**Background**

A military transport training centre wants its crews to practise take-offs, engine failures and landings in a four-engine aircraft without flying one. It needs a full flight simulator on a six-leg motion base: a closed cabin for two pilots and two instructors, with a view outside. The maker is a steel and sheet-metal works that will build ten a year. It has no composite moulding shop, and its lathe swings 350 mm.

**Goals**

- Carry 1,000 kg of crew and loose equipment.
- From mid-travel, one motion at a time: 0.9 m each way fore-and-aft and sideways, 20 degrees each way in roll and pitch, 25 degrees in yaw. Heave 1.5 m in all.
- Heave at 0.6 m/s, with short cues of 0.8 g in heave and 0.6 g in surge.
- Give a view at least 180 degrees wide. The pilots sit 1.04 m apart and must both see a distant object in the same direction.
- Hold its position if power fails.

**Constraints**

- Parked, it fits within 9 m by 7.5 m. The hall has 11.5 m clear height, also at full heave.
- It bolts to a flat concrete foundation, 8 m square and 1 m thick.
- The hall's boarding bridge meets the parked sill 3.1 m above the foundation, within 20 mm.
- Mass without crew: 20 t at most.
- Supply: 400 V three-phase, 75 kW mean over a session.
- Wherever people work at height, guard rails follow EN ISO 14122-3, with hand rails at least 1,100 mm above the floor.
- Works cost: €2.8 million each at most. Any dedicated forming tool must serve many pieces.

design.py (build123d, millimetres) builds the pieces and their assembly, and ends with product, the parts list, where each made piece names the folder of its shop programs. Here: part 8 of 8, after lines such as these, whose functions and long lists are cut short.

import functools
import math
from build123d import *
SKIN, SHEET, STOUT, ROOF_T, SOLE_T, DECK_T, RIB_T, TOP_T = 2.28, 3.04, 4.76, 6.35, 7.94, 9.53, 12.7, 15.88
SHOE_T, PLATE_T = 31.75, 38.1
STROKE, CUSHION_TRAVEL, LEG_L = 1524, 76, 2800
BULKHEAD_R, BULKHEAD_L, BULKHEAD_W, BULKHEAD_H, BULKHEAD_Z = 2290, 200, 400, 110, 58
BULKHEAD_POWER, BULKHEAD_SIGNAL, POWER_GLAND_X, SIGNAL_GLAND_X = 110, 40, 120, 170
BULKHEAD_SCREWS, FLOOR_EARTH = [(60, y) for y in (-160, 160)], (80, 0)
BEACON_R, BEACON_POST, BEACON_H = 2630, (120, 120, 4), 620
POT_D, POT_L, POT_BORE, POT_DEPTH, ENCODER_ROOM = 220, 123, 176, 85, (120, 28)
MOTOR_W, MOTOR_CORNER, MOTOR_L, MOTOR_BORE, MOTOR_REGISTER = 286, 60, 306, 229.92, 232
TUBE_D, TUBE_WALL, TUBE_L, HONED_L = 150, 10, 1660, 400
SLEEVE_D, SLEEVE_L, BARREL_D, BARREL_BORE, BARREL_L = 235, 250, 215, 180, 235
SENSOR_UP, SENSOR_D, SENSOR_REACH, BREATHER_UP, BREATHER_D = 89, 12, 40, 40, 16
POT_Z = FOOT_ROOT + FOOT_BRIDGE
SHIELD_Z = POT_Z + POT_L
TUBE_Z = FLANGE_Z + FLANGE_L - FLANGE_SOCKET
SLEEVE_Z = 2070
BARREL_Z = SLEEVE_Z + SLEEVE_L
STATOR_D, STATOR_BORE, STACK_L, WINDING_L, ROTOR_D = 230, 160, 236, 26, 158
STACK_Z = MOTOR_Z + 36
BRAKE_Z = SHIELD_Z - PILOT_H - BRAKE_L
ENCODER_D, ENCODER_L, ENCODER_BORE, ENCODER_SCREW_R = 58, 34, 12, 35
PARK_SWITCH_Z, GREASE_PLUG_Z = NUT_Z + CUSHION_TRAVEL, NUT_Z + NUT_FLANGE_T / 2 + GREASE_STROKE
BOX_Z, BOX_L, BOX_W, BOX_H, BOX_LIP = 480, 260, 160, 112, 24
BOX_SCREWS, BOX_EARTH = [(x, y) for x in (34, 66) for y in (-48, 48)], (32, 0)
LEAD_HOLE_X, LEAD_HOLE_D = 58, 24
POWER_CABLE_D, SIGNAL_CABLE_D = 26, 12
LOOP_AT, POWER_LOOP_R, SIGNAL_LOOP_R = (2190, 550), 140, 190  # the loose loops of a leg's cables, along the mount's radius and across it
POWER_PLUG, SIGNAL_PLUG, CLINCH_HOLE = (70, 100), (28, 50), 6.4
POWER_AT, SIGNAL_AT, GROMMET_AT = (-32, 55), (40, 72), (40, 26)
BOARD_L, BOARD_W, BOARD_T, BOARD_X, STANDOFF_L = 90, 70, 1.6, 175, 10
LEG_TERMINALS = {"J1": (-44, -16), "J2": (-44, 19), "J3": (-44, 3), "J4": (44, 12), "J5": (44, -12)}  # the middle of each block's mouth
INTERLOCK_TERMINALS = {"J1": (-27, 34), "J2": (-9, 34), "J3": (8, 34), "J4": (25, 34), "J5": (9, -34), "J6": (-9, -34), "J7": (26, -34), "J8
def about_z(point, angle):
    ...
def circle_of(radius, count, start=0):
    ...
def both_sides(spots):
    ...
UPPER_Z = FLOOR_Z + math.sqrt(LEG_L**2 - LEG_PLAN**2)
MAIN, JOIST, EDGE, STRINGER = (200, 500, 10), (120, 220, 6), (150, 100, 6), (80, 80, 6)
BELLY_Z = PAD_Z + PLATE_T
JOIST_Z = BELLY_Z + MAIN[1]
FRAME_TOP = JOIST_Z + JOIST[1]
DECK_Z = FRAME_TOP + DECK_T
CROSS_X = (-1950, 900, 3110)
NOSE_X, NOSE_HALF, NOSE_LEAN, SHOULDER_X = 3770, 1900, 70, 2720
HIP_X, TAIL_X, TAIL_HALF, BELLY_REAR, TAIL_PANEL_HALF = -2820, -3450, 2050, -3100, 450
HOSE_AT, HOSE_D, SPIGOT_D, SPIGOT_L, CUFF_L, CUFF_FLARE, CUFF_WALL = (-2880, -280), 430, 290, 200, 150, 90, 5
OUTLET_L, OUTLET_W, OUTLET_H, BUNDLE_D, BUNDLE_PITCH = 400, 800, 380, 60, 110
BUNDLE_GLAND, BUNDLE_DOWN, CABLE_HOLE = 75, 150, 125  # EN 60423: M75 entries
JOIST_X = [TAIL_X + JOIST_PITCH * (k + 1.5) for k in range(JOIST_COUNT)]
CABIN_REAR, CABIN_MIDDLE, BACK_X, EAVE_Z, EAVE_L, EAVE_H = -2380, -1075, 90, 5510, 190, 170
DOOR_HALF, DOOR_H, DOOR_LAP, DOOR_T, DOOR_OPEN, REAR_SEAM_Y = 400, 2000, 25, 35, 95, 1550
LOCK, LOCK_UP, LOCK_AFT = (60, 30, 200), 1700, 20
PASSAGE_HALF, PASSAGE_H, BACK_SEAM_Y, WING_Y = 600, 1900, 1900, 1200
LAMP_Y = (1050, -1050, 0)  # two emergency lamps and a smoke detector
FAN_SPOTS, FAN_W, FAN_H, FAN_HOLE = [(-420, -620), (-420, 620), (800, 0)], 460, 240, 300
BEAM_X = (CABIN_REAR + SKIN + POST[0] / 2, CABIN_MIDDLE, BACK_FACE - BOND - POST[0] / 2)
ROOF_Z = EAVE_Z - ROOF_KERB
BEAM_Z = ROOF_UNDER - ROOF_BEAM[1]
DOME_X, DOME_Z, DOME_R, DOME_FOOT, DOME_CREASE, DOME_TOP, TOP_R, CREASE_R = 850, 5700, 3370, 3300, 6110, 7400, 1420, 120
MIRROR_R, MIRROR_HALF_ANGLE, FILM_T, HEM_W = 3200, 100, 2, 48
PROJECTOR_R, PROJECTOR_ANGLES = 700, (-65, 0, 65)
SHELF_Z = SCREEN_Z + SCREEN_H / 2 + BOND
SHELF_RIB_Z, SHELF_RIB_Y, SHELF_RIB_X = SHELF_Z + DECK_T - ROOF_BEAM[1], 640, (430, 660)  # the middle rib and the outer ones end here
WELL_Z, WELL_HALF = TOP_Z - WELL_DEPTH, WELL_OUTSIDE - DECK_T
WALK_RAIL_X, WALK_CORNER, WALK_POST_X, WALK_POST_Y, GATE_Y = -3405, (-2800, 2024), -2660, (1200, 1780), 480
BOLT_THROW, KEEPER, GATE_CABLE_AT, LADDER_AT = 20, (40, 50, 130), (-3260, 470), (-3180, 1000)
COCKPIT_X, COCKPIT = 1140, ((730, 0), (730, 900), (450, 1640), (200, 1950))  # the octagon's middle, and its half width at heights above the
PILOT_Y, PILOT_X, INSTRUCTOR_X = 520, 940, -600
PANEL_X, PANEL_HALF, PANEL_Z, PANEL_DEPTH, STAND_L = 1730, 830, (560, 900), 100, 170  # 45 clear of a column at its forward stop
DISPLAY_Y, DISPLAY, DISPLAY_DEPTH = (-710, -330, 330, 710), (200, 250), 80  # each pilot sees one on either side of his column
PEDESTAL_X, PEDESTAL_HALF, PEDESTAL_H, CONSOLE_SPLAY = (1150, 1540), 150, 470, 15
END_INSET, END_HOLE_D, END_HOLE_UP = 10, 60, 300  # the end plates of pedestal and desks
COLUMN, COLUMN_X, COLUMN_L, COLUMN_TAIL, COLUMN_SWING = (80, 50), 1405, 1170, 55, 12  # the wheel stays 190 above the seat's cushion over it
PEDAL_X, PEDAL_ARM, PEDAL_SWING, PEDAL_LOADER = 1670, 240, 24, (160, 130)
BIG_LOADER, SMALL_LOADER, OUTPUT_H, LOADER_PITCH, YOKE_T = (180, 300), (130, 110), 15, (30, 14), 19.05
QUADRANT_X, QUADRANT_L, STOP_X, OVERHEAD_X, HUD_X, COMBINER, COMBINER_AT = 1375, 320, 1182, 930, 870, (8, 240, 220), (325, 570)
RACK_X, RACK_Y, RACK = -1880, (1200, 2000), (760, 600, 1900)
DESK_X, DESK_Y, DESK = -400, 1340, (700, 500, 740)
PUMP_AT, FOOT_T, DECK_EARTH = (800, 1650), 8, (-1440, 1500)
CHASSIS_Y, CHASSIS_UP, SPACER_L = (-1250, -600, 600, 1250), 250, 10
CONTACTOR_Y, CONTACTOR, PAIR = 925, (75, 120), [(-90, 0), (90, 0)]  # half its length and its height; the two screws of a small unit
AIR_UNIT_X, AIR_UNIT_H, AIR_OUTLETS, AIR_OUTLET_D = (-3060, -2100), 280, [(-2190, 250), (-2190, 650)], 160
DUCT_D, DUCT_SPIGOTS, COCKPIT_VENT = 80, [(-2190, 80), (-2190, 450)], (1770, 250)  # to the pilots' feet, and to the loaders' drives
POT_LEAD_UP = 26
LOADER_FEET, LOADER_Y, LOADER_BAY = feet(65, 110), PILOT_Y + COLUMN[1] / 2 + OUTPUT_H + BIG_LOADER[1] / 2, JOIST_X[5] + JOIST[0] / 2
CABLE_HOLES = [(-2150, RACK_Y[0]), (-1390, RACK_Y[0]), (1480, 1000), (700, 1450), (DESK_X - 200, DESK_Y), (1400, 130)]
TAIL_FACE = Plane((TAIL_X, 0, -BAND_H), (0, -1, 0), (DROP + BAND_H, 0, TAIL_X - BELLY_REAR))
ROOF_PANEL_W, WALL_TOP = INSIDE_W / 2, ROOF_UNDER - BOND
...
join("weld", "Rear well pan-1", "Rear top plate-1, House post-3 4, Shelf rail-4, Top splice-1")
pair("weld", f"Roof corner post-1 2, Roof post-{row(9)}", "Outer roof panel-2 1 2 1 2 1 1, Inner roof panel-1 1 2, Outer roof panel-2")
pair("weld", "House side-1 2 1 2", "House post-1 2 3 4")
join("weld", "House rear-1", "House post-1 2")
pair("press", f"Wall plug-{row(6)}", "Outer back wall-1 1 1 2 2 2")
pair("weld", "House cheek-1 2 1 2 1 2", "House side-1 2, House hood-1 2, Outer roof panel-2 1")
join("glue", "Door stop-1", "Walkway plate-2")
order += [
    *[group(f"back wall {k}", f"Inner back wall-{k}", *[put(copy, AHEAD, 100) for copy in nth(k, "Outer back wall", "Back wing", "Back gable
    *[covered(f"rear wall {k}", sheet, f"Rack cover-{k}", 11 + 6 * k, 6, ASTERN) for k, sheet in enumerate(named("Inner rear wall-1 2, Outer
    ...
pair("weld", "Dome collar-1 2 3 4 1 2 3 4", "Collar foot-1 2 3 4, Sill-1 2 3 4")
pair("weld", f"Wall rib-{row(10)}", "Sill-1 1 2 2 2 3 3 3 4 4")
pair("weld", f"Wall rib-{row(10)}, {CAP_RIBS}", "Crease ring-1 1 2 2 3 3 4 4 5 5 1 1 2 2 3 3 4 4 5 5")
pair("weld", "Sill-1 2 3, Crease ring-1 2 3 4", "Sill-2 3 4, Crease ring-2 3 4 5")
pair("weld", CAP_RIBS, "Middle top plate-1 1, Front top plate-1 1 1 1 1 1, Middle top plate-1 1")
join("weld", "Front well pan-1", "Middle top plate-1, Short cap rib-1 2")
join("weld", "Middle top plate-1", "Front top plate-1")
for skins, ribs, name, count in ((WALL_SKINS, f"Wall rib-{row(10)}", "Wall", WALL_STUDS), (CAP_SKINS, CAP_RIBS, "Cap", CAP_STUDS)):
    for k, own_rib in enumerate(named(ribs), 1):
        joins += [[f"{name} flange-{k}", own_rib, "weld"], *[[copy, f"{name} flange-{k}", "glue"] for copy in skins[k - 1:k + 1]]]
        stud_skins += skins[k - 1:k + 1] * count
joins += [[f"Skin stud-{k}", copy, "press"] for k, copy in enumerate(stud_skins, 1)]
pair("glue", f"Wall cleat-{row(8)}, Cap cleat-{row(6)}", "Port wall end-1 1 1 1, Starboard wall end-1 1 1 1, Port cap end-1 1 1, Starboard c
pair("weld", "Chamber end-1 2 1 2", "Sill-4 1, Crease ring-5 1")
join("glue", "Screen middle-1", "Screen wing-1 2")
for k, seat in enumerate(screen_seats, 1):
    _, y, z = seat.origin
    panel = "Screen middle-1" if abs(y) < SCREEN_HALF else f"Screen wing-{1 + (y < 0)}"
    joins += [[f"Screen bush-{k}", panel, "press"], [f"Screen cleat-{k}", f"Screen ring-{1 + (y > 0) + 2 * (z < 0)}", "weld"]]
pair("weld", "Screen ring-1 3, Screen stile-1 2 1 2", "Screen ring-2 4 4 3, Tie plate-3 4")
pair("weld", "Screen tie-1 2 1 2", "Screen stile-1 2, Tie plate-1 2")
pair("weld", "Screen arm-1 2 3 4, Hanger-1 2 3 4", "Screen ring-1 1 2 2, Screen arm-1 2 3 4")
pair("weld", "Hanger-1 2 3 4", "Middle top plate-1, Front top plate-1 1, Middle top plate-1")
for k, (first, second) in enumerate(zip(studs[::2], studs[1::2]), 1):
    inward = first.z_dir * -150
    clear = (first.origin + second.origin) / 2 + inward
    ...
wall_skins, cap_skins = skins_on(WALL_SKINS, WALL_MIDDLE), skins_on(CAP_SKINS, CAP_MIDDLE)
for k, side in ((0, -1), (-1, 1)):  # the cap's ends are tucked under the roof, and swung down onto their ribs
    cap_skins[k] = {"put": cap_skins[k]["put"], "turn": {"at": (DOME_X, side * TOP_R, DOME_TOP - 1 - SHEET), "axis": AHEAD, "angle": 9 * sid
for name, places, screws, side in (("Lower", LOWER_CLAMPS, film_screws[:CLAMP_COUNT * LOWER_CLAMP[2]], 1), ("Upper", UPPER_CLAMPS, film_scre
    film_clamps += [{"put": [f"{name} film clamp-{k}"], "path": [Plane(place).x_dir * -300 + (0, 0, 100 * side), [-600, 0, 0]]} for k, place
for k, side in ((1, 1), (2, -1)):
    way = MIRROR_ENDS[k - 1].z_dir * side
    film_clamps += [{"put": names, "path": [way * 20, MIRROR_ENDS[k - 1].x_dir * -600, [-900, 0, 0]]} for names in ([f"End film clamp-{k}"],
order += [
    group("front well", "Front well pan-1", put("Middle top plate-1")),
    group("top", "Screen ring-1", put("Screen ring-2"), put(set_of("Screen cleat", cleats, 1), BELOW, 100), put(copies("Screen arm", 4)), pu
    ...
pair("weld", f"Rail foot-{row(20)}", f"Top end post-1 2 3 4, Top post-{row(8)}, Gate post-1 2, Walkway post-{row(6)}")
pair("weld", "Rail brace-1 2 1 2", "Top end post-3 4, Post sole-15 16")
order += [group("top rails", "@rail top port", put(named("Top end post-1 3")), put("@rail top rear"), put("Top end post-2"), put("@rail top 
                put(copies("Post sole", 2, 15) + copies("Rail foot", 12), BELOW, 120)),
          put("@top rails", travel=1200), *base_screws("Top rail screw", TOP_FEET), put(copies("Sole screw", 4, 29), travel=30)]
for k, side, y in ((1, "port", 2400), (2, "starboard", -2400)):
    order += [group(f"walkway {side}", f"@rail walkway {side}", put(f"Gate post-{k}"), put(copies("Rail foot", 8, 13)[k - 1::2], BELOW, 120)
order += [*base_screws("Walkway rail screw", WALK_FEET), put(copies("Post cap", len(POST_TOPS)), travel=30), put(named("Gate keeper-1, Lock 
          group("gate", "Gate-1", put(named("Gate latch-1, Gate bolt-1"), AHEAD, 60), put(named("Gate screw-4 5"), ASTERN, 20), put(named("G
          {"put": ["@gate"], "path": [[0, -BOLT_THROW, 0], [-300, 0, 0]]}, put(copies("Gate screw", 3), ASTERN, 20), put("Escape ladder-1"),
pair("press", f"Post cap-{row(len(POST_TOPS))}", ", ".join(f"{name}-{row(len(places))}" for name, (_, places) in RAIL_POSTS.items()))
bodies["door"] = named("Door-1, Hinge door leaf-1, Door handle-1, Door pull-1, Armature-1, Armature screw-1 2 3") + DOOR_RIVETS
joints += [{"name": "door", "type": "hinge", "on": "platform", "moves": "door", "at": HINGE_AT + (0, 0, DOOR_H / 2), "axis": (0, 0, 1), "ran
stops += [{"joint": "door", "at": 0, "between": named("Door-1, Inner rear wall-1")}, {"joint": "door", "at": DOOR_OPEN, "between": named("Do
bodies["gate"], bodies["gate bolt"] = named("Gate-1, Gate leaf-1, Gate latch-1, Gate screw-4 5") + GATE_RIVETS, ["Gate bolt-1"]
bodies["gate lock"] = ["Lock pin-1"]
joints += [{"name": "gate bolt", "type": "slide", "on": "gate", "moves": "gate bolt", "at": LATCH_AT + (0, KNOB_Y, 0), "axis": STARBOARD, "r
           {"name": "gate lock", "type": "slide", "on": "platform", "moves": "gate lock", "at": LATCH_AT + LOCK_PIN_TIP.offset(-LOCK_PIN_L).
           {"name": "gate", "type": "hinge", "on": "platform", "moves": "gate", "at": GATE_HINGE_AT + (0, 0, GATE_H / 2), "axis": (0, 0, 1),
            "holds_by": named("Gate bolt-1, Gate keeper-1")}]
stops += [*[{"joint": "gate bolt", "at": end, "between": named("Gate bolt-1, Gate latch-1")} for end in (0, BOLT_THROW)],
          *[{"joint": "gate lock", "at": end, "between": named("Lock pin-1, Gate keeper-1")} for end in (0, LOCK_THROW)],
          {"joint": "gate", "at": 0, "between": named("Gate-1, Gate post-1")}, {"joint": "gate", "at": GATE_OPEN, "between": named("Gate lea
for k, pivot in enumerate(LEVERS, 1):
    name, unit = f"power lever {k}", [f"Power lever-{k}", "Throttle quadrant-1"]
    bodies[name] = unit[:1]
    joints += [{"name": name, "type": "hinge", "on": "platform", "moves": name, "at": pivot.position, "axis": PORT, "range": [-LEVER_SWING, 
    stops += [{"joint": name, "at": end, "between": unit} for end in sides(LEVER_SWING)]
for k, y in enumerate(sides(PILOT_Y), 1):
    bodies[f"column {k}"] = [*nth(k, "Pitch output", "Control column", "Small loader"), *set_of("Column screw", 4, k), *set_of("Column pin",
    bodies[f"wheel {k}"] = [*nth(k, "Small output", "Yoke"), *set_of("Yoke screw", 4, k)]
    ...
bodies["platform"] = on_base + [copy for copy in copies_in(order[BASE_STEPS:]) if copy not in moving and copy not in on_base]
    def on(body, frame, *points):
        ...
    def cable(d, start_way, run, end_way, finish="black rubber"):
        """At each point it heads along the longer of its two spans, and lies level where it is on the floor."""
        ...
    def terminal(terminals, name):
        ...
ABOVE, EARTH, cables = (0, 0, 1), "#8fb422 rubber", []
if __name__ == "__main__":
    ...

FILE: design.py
    for n, leg in enumerate(LEGS, 1):
        tube, way, out, s, mount = f"tube {n}", leg.way, leg.tube.x_dir, leg.side, Plane(leg.mount)
        board = Plane(leg.box.location * Pos(BOARD_X, 0, STANDOFF_L))
        # A plug moves up to 635 from its gland. Each cable hangs between them in a loop of more than 1100, which lies on the floor when parked.
        for d, (y, z), plug, lane, x, radius, rise in ((POWER_CABLE_D, POWER_AT, POWER_PLUG[1], BULKHEAD_POWER, POWER_GLAND_X, POWER_LOOP_R, 75),
                                                 (SIGNAL_CABLE_D, SIGNAL_AT, SIGNAL_PLUG[1], BULKHEAD_SIGNAL, SIGNAL_GLAND_X, SIGNAL_LOOP_R, 135)):
            socket, rear = (BULKHEAD_R + 16, s * lane, PLATE_T + BULKHEAD_Z), Vector(-3900, 60 * n + lane - 100, d / 2)
            gland = [(BULKHEAD_R + x - aside, s * (BULKHEAD_W / 2 + outside), socket[2]) for aside, outside in ((25, 100), (0, 30), (0, -30), (5, -55))]
            loop = [(LOOP_AT[0] + dx, s * (LOOP_AT[1] + dy), height) for (dx, dy), height in zip(circle_of(radius, 6, 60), (100, 35, d / 2, rise / 3, rise))]
            cables += [
                cable(d, -way, on(tube, leg.box, (-plug, y, z), (-plug - 120, y, z + 45)) + on("floor", mount, *loop, *gland, socket), -mount.x_dir),
                cable(d, -mount.x_dir, on("floor", mount, (BULKHEAD_R - plug, *socket[1:]), (1800, s * lane, d / 2), (1100, s * lane, d / 2)) + on("floor", Plane.XY, (-2300, rear.Y, d / 2), rear), ASTERN)]
        pot = POT_Z + POT_LEAD_UP
        for y, start, start_way, end in ((-3, [(ENCODER_D / 2, -3, pot)], out, on(tube, leg.box, (45, 40, 50), (16, *SIGNAL_AT))),
                                         (3, [(45, 3, BRAKE_Z), (ENCODER_ROOM[0] / 2, 3, pot)], -way, on(tube, board, terminal(LEG_TERMINALS, "J2")))):
            run = on(tube, leg.tube, *start, (POT_D / 2 + 2, y, pot), (POT_D / 2 + 25, y, pot + 15), (MOTOR_W / 2 + 15, y - 20, SHIELD_Z - 20)) + on(tube, leg.box, *[(x, GROMMET_AT[0] - y, GROMMET_AT[1]) for x in (-60, 0, 20)])
            cables += [cable(5, start_way, run + end, way if y > 0 else -way)]
        switch, winding = BARREL_Z + SENSOR_UP, STACK_Z + STACK_L + WINDING_L / 2
        cables += [
            cable(5, out, on(tube, leg.tube, (BARREL_D / 2 + 36, 0, switch), (BARREL_D / 2 + 62, 0, switch - 30), (SLEEVE_D / 2 + 6, 0, BARREL_Z - 60), (SLEEVE_D / 2 + 6, 0, SLEEVE_Z),
                             (TUBE_D / 2 + 6, 0, SLEEVE_Z - 150), (TUBE_D / 2 + 6, 0, TUBE_Z + 340), (TUBE_D / 2 + 14, 0, TUBE_Z + 280)) + on(tube, leg.box, (BOX_L + 40, 2.6, GROMMET_AT[1]), (BOX_L, 2.6, GROMMET_AT[1])) + on(tube, board, terminal(LEG_TERMINALS, "J4")), -way),
            cable(5, out, on(tube, leg.tube, (TUBE_D / 2 + 30, 0, PARK_SWITCH_Z), (TUBE_D / 2 + 60, 8, PARK_SWITCH_Z - 15)) + on(tube, leg.box, (BOX_L + 30, -2.6, GROMMET_AT[1]), (BOX_L, -2.6, GROMMET_AT[1]))
                  + on(tube, board, terminal(LEG_TERMINALS, "J5")), -way),
            cable(14, out, on(tube, leg.tube, (STATOR_D / 2 - 5, 3, winding)) + on(tube, leg.box, (LEAD_HOLE_X, -3, 5), (16, *POWER_AT)), -way, "orange rubber"),
            cable(4, out, on(tube, leg.tube, (STATOR_D / 2 - 5, -8, winding)) + on(tube, leg.box, (LEAD_HOLE_X, 8, 5)) + on(tube, board, terminal(LEG_TERMINALS, "J3")), way),
            cable(8, way, on(tube, leg.box, (16, *SIGNAL_AT)) + on(tube, board, terminal(LEG_TERMINALS, "J1")), way),
            cable(7, way, on(tube, leg.box, (16, *POWER_AT), (BOX_EARTH[0] + 2, -14, 30), (*BOX_EARTH, SKIN + 3)), -out, EARTH),
            cable(7, mount.x_dir, on("floor", mount, (BULKHEAD_R + 16, s * (BULKHEAD_POWER - 15), PLATE_T + BULKHEAD_Z), (BULKHEAD_R + FLOOR_EARTH[0], s * 40, PLATE_T + 35),
                                     (BULKHEAD_R + FLOOR_EARTH[0], 0, PLATE_T + 4)), BELOW, EARTH)]
    cables += [cable(6, AHEAD, on("floor", Plane.XY, (BULKHEAD_R + 16, BULKHEAD_SIGNAL, PLATE_T + BULKHEAD_Z), (BULKHEAD_R + BULKHEAD_L - 20, 0, PLATE_T + 40), (BEACON_R - 110, 0, PLATE_T + 40), (BEACON_R - 50, 0, PLATE_T + 40), (BEACON_R, 0, PLATE_T + 100),
                                  (BEACON_R, 0, PLATE_T + BEACON_H + DECK_T - 12)), ABOVE)]

    # From the hall to the platform. Three sleeved bundles hang in a loop from a wall bracket. The fabric air duct drops straight to the floor, folds over there, and lies in a bight;
    # each is longer than the way to the farthest pose. What lies or hangs loose is listed with the floor, and the ducts' band clamps are not drawn
    for s in (1, 0, -1):
        y, low = s * BUNDLE_PITCH, JOIST_Z - 70
        inside = [(-2950, 3 * y, low + 30), (-2420, s * 1150, low), (-2260, s * RACK_Y[0], low), (CABLE_HOLES[0][0], s * RACK_Y[0], FRAME_TOP - 40), (CABLE_HOLES[0][0], s * RACK_Y[0], DECK_Z)] if s else [(-3050, 0, low + 130), (-2850, 0, BELLY_Z + STRINGER[1] + AIR_UNIT_H)]
        tied = s * (BUNDLE_D + 8)
        run = (on("floor", Plane.XY, (-5900, tied + 600, 3000), (-5720, tied + 600, 1300), (-4900, tied + 440, 560))
               + on("platform", Plane.XY, (-3950, tied + 80, 1300), (TAIL_X - 240, y, BELLY_Z + 100)))
        gland = on("platform", Plane(DECK * TAIL_FACE.location), *[(-y, -BUNDLE_DOWN, z) for z in (110, 50, -20, -80)])
        cables += [cable(BUNDLE_D, BELOW, run + gland + on("platform", Plane.XY, *inside), ABOVE if s else BELOW)]
    bight = [(*spot, HOSE_D / 2) for spot in ((-3600, 1500), (-4750, 1500), (-5350, 900), (-4700, 330))]
    knee = [(-3330, 90, HOSE_D / 2 + POWER_CABLE_D), (-2940, 10, 620)]
    cables += [cable(HOSE_D, ASTERN, on("floor", Plane.XY, *bight, *knee) + on("platform", Plane.XY, (*HOSE_AT, BELLY_Z - SPIGOT_L - CUFF_FLARE)), ABOVE, "#d9b310 rubber"),
               *[cable(AIR_OUTLET_D, ABOVE, on("platform", Plane.XY, (*spot, BELLY_Z + STRINGER[1] + AIR_UNIT_H + 60), (*spot, FRAME_TOP)), ABOVE, "grey rubber") for spot in both_sides(AIR_OUTLETS)]]

    # On board; heights are from the deck, and the starboard side is the port side mirrored
    def under_deck(x0, x1, y, clear=55):
        """Forward, under the joists and over the cross beams."""
        return sorted((x, y, JOIST_Z - DECK_Z + up) for xs, up in ((JOIST_X, -clear), (CROSS_X, clear)) for x in xs if x0 < x < x1)

    def down_hole(k, dy):
        return [(CABLE_HOLES[k][0], CABLE_HOLES[k][1] + dy, z) for z in (20, -60)]

    def to_chassis(k, dy):
        return [(FRONT_BAY.origin.X + 200, CHASSIS_Y[k] + dy, FRONT_BAY.origin.Z - DECK_Z + 88)]

    def on_contactor(x, y, z):
        return (FRONT_BAY.origin.X + x, CONTACTOR_Y + y, FRONT_BAY.origin.Z - DECK_Z + z)

    RACK_FRONT, RACK_TOP = RACK_X + RACK[0] / 2, (RACK_X + 250, RACK_Y[0] - 150, RACK[2])
    TO_ROOF = [RACK_TOP, (BEAM_X[1], 800, BEAM_Z - DECK_Z - 120), *[(ROOF_HOLE[0], ROOF_PANEL_W / 2, ROOF_Z - DECK_Z + z) for z in (-40, 300)]]
    TO_PASSAGE = [RACK_TOP, (RACK_TOP[0] + 200, 900, RACK[2] + 160), (BACK_X - 200, PILOT_Y, PASSAGE_H - 70), (BACK_X + 50, PILOT_Y, PASSAGE_H - 70)]
    SPIGOT_TOP, BELOW_RIBS = BELLY_Z + STRINGER[1] + AIR_UNIT_H + 60 - DECK_Z, SHELF_RIB_Z - DECK_Z - 60
    TO_PEDESTAL = [(1800, 620, JOIST_Z - DECK_Z + 30), (1560, 250, JOIST_Z - DECK_Z + 80)]
    for s in (1, -1):
        def lead(d, start_way, points, end_way, *more, finish="black rubber"):
            run = [("platform", Vector(x, s * y, DECK_Z + z)) for x, y, z in points]
            start_way, end_way = (Vector(x, s * y, z) for x, y, z in (start_way, end_way))
            return cable(d, start_way, run + list(more), end_way, finish)

        def from_bay(k, dy):
            return to_chassis(k, 120 + dy) + under_deck(CABLE_HOLES[2][0], NOSE_X, CABLE_HOLES[2][1] + dy)[::-1] + down_hole(2, dy)[::-1]

        def to_interlock(name, y):
            end = FRONT_BAY.offset(SPACER_L).from_local_coords(terminal(INTERLOCK_TERMINALS, name))
            round_board = [end + (30, s * 220, 130), end + (25, s * 130, -20), end + (10, s * 40, -70)] if INTERLOCK_TERMINALS[name][1] < 0 else [end + (15, s * 60, 90)]
            return [("platform", point) for point in (Vector(FRONT_BAY.origin.X + 60, s * y, JOIST_Z - 60), *round_board, end)]

        column, beside, seat = f"column {1 if s > 0 else 2}", -COLUMN[1] / 2 - 5, Plane(PROJECTOR_SEATS[0])
        projector = [seat.from_local_coords((x, 0, 110)) - (0, 0, DECK_Z) for x in (-400, -260)]
        port = Vector(DOME_X, 0, CHAMBER_PORT[1] - DECK_Z) + about_z((CHAMBER_PORT[0], 0, 0), MIRROR_HALF_ANGLE)
        cables += [
            *[lead(22, AHEAD, [(RACK_FRONT, RACK_Y[0] + dy, 130), *down_hole(1, dy), *under_deck(CABLE_HOLES[1][0], NOSE_X, RACK_Y[0] + dy), *end], BELOW)
              for dy, end in ((-15, [on_contactor(90, 0, CONTACTOR[0] + 90), on_contactor(90, 0, CONTACTOR[0])]), (15, to_chassis(3, 115)))],
            lead(22, AHEAD, [on_contactor(CONTACTOR[1], 20, -30), on_contactor(CONTACTOR[1] + 130, CHASSIS_Y[2] + 215 - CONTACTOR_Y, -30)], STARBOARD),
            lead(8, STARBOARD, [on_contactor(340, CHASSIS_Y[k] + dy - CONTACTOR_Y, 0) for k, dy in ((3, -215), (2, 215))], STARBOARD),
            lead(5, AHEAD, [on_contactor(CONTACTOR[1], 30, 40), on_contactor(CONTACTOR[1] + 80, CHASSIS_Y[3] - 215 - CONTACTOR_Y, 40)], PORT),
            lead(7, ABOVE, [on_contactor(40, -30, CONTACTOR[0])], BELOW if s > 0 else ABOVE, *to_interlock("J8" if s > 0 else "J9", 780), finish="yellow rubber"),
            lead(22, PORT, [(RACK_X, RACK_Y[0] + RACK[1] / 2, 300), (RACK_X, RACK_Y[1] - RACK[1] / 2, 300)], PORT),
            lead(16, ABOVE, [*to_chassis(2, 160), *under_deck(COLUMN_X, NOSE_X, 1000)[::-1], (COLUMN_X + 20, 980, COLUMN_Z - DECK_Z - 40), (COLUMN_X, LOADER_Y + BIG_LOADER[1] / 2, COLUMN_Z - DECK_Z)], STARBOARD),
            lead(10, ABOVE, [*from_bay(2, -36), (1480, 880, 70), (1500, PILOT_Y + 100, 60), (PEDAL_X - PEDAL_LOADER[0] / 2, PILOT_Y, 60)], AHEAD),
            lead(8, ABOVE, [*to_chassis(2, 180), *under_deck(COLUMN_X, NOSE_X, 760)[::-1], (COLUMN_X + 220, beside + PILOT_Y, COLUMN_Z - DECK_Z + 10)], BELOW,
                 *on(column, Plane((COLUMN_X, s * PILOT_Y, COLUMN_Z)), (30, s * beside, 70), *[(0, s * beside, z) for z in (130, 260, COLUMN_L - 3 * COLUMN_TAIL)], (-30, s * beside, COLUMN_L + 15),
                     (-100, 0, WHEEL_Z - COLUMN_Z + SMALL_LOADER[0] / 2))),
            *[lead(8, ABOVE, [*from_bay(3, dy), (1500, 880, 50), (1600, 700 + dy, 30), (1780, 680 + dy, 30), (1848, y, 200), (1848, y, 640), (PANEL_X + DISPLAY_DEPTH, y, sum(PANEL_Z) / 2)], ASTERN)
              for y, dy in zip(DISPLAY_Y[2:], (-20, -8))],
            lead(8, AHEAD, [(RACK_FRONT, RACK_Y[0] + 48, 130), *down_hole(1, 46), *under_deck(CABLE_HOLES[1][0], CABLE_HOLES[4][0], 1300), *down_hole(4, 20)[::-1],
                            *[(DESK_X - DESK[0] / 2 + x, DESK_Y, END_HOLE_UP) for x in (60, 10, -40)], (DESK_X - 440, DESK_Y, DESK[2] - 200), (DESK_X - 380, DESK_Y, DESK[2] + 220), (DESK_X - 240, DESK_Y, DESK[2] + 300)], AHEAD),
            lead(6, ABOVE, [RACK_TOP, (RACK_TOP[0] + 150, LAMP_Y[0], BEAM_Z - DECK_Z - 60), (BEAM_X[1] - 55, LAMP_Y[0], BEAM_Z - DECK_Z - 40)], AHEAD),
            lead(DUCT_D, ABOVE, [(*DUCT_SPIGOTS[0], SPIGOT_TOP), *under_deck(DUCT_SPIGOTS[0][0], CROSS_X[0] + 1, DUCT_SPIGOTS[0][1], 75), *under_deck(CROSS_X[0], *COCKPIT_VENT, 75),
                                 (COCKPIT_VENT[0] - 130, COCKPIT_VENT[1], JOIST_Z - DECK_Z - 30), (*COCKPIT_VENT, -DECK_T)], ABOVE, finish="grey rubber"),
            lead(DUCT_D, ABOVE, [(*DUCT_SPIGOTS[1], SPIGOT_TOP), *under_deck(DUCT_SPIGOTS[1][0], NOSE_X, DUCT_SPIGOTS[1][1], 75), *to_chassis(2, DUCT_SPIGOTS[1][1] - CHASSIS_Y[2])], BELOW, finish="grey rubber"),
            lead(10, ABOVE, [*TO_PASSAGE, (HUD_X - 180, PILOT_Y, COCKPIT[-1][1] - 100)], AHEAD),
            lead(10, ABOVE, [*TO_ROOF, (-680, 790, BELOW_RIBS), (-620, 820, SHELF_Z - DECK_Z + 60), (100, 950, SHELF_Z - DECK_Z + 130), *projector], seat.x_dir),
            lead(8, ABOVE, [*TO_ROOF, (-720, 790, BELOW_RIBS), (-620, 740, WELL_Z - DECK_Z - 400), (*FAN_SPOTS[1], WELL_Z - DECK_Z)], ABOVE),
            lead(8, AHEAD, [(RACK_FRONT, RACK_Y[0] + 36, 130), *down_hole(1, 36), *under_deck(CABLE_HOLES[1][0], CABLE_HOLES[3][0], 1400), *down_hole(3, 0)[::-1],
                            (PUMP_AT[0] - 40, PUMP_AT[1] - 190, 130), (PUMP_AT[0], PUMP_AT[1] - 110, 150)], PORT),
            lead(20, ABOVE, [(*PUMP_AT, 260), (190, 1950, 700), (170, 2800, 1500), port + (-130, -40, -90), port], about_z(AHEAD, MIRROR_HALF_ANGLE - 90), finish="grey rubber"),
            lead(7, BELOW, [(DESK_X + DESK_STOP[0], DESK_Y, DESK[2] - 45), (DESK_X - 100, DESK_Y - 20, 200), *down_hole(4, -20), *under_deck(CABLE_HOLES[4][0], NOSE_X, 1100)], ABOVE, *to_interlock("J5" if s > 0 else "J6", 1000), finish="yellow rubber"),
            lead(7, AHEAD, [(RACK_FRONT, DECK_EARTH[1] - 40, 90), (*DECK_EARTH, 4)], BELOW, finish=EARTH)]
        if s > 0:
            cables += [
                lead(10, ABOVE, [*TO_PASSAGE[:2], (BACK_X - 200, 100, PASSAGE_H - 70), (BACK_X + 50, 0, PASSAGE_H - 70), (OVERHEAD_X - 400, 0, COCKPIT[-1][1] - 60)], AHEAD),
                lead(10, ABOVE, [*TO_ROOF, (-680, 450, BELOW_RIBS), (-620, 250, SHELF_Z - DECK_Z + 40), (-400, 0, SHELF_Z - DECK_Z + 130), (DOME_X - PROJECTOR_R - 260, 0, SHELF_Z - DECK_Z + 130)], AHEAD),
                lead(8, ABOVE, [*TO_ROOF, (-720, 480, BELOW_RIBS), (-620, 440, SHELF_Z - DECK_Z + 200), (400, 100, WELL_Z - DECK_Z - 240), (*FAN_SPOTS[2], WELL_Z - DECK_Z)], ABOVE),
                lead(6, ABOVE, [RACK_TOP, (RACK_TOP[0] + 150, 300, BEAM_Z - DECK_Z - 60), (BEAM_X[1] - 55, 0, BEAM_Z - DECK_Z - 30)], AHEAD),
                lead(8, ABOVE, [*to_chassis(3, 126), *under_deck(COLUMN_X, NOSE_X, 940)[::-1], *TO_PEDESTAL, *down_hole(5, 15)[::-1], (1420, 60, 200),
                                *[(PEDESTAL_X[1] + x, 0, END_HOLE_UP) for x in (-60, -10, 30)], (1610, 0, 380), (1590, 0, PEDESTAL_H + 20), (QUADRANT_X + QUADRANT_L / 2, 0, PEDESTAL_H + 45)], ASTERN),
                *[lead(5, BELOW, [(WALK_RAIL_X, GATE_INSIDE - KEEPER[1] / 2 + dy, LATCH_AT.Z - DECK_Z - KEEPER[2] / 2), (WALK_RAIL_X + 10, GATE_INSIDE - 9 + dy, 600), (WALK_RAIL_X + 30, GATE_INSIDE - 9 + dy, 200),
                                  *[(GATE_CABLE_AT[0], GATE_CABLE_AT[1] + dy, z) for z in (20, -60)], (-3150, 480 + dy, JOIST_Z - DECK_Z - 55), (-2900, 900 + 2 * dy, JOIST_Z - DECK_Z - 55),
                                  *under_deck(TAIL_X, NOSE_X, 980 + dy)], ABOVE, *to_interlock(name, 860 + dy), finish="yellow rubber") for name, dy in (("J7", -2.6), ("J10", 2.6))],
                lead(7, BELOW, [(STOP_X, 0, PEDESTAL_H - 45), (1300, 90, 170), *down_hole(5, -15), *[(x - 15, y, z) for x, y, z in TO_PEDESTAL[::-1]], *under_deck(COLUMN_X, NOSE_X, 920)], BELOW,
                     *to_interlock("J2", 800), finish="yellow rubber"),
                lead(7, AHEAD, [(RACK_FRONT, RACK_Y[0] - 36, 130), *down_hole(1, -35), *under_deck(CABLE_HOLES[1][0], NOSE_X, 1080)], BELOW, *to_interlock("J1", 980)),
                lead(7, AHEAD, [(RACK_FRONT, RACK_Y[0] - 48, 130), *down_hole(1, -46), *under_deck(CABLE_HOLES[1][0], NOSE_X, 1060)], BELOW, *to_interlock("J4", 960), finish="yellow rubber"),
                lead(6, BELOW, [(CABIN_REAR + 20, DOOR_HALF - 10, LOCK_UP - LOCK[2] / 2), (CABIN_REAR + 30, DOOR_HALF - 6, 1200), (CABIN_REAR + 95, DOOR_HALF - 6, 700), (CABIN_REAR + 100, 450, 120), (-2290, 760, 30), (-1450, 830, 30),
                                (-1400, 1130, 90), *down_hole(1, 0), *under_deck(CABLE_HOLES[1][0], NOSE_X, 1020)], BELOW, *to_interlock("J3", 900), finish="yellow rubber")]

    def flying(heave, surge=0, sway=0, roll=0, pitch=0, yaw=0):
        """The six strokes for a pose of the platform, and the pilots' controls that go with it."""
        pose = Pos(surge, sway, UPPER_Z + heave) * Rot(0, 0, yaw) * Rot(0, pitch, 0) * Rot(roll, 0, 0) * Pos(0, 0, -UPPER_Z)
        strokes = {f"leg {n}.slide": round(((pose * Pos(leg.head)).position - leg.foot).length - LEG_L) for n, leg in enumerate(LEGS, 1)}
        return strokes | {f"{name} {k}": value for name, value in (("column", 0.6 * pitch), ("wheel", 4 * roll), ("pedals", yaw)) for k in (1, 2)}

    show = [{"move": move, "seconds": seconds} for move, seconds in (
        (flying(1000), 1.7), (flying(1000, surge=300, pitch=-14), 1.1), (flying(1000, sway=200, roll=-12, yaw=10), 1.2), (flying(1000, sway=-200, roll=12, yaw=-10), 1.5), (flying(700, pitch=6), 1.1))]

    def plain(value):
        if isinstance(value, dict):
            return {key: plain(entry) for key, entry in value.items()}
        return [plain(entry) for entry in value] if isinstance(value, (list, tuple, Vector)) else value

    product = plain({
        "name": "Full flight simulator on a six-leg electric motion base",
        "yearly": 10,
        "pieces": pieces, "bodies": bodies, "joins": joins, "joints": joints, "loops": loops, "couples": couples, "stops": stops, "bends": bends, "drives": drives, "cables": cables, "order": order, "show": show,
        "tools": [{"on": "Passage plate-1", "at": [0, 0, DECK_Z], "payload_kg": 1000}],
        "carries": [{"on": copies("Seat", 4), "newtons": 4000}],
        "stands": False, "mounted": copies("Floor plate", 3) + copies("Anchor bolt", 24), "part_of": "foundation",
        "spec": {"grams": 17_500_000, "volts": 400, "watts": 75_000},
    })
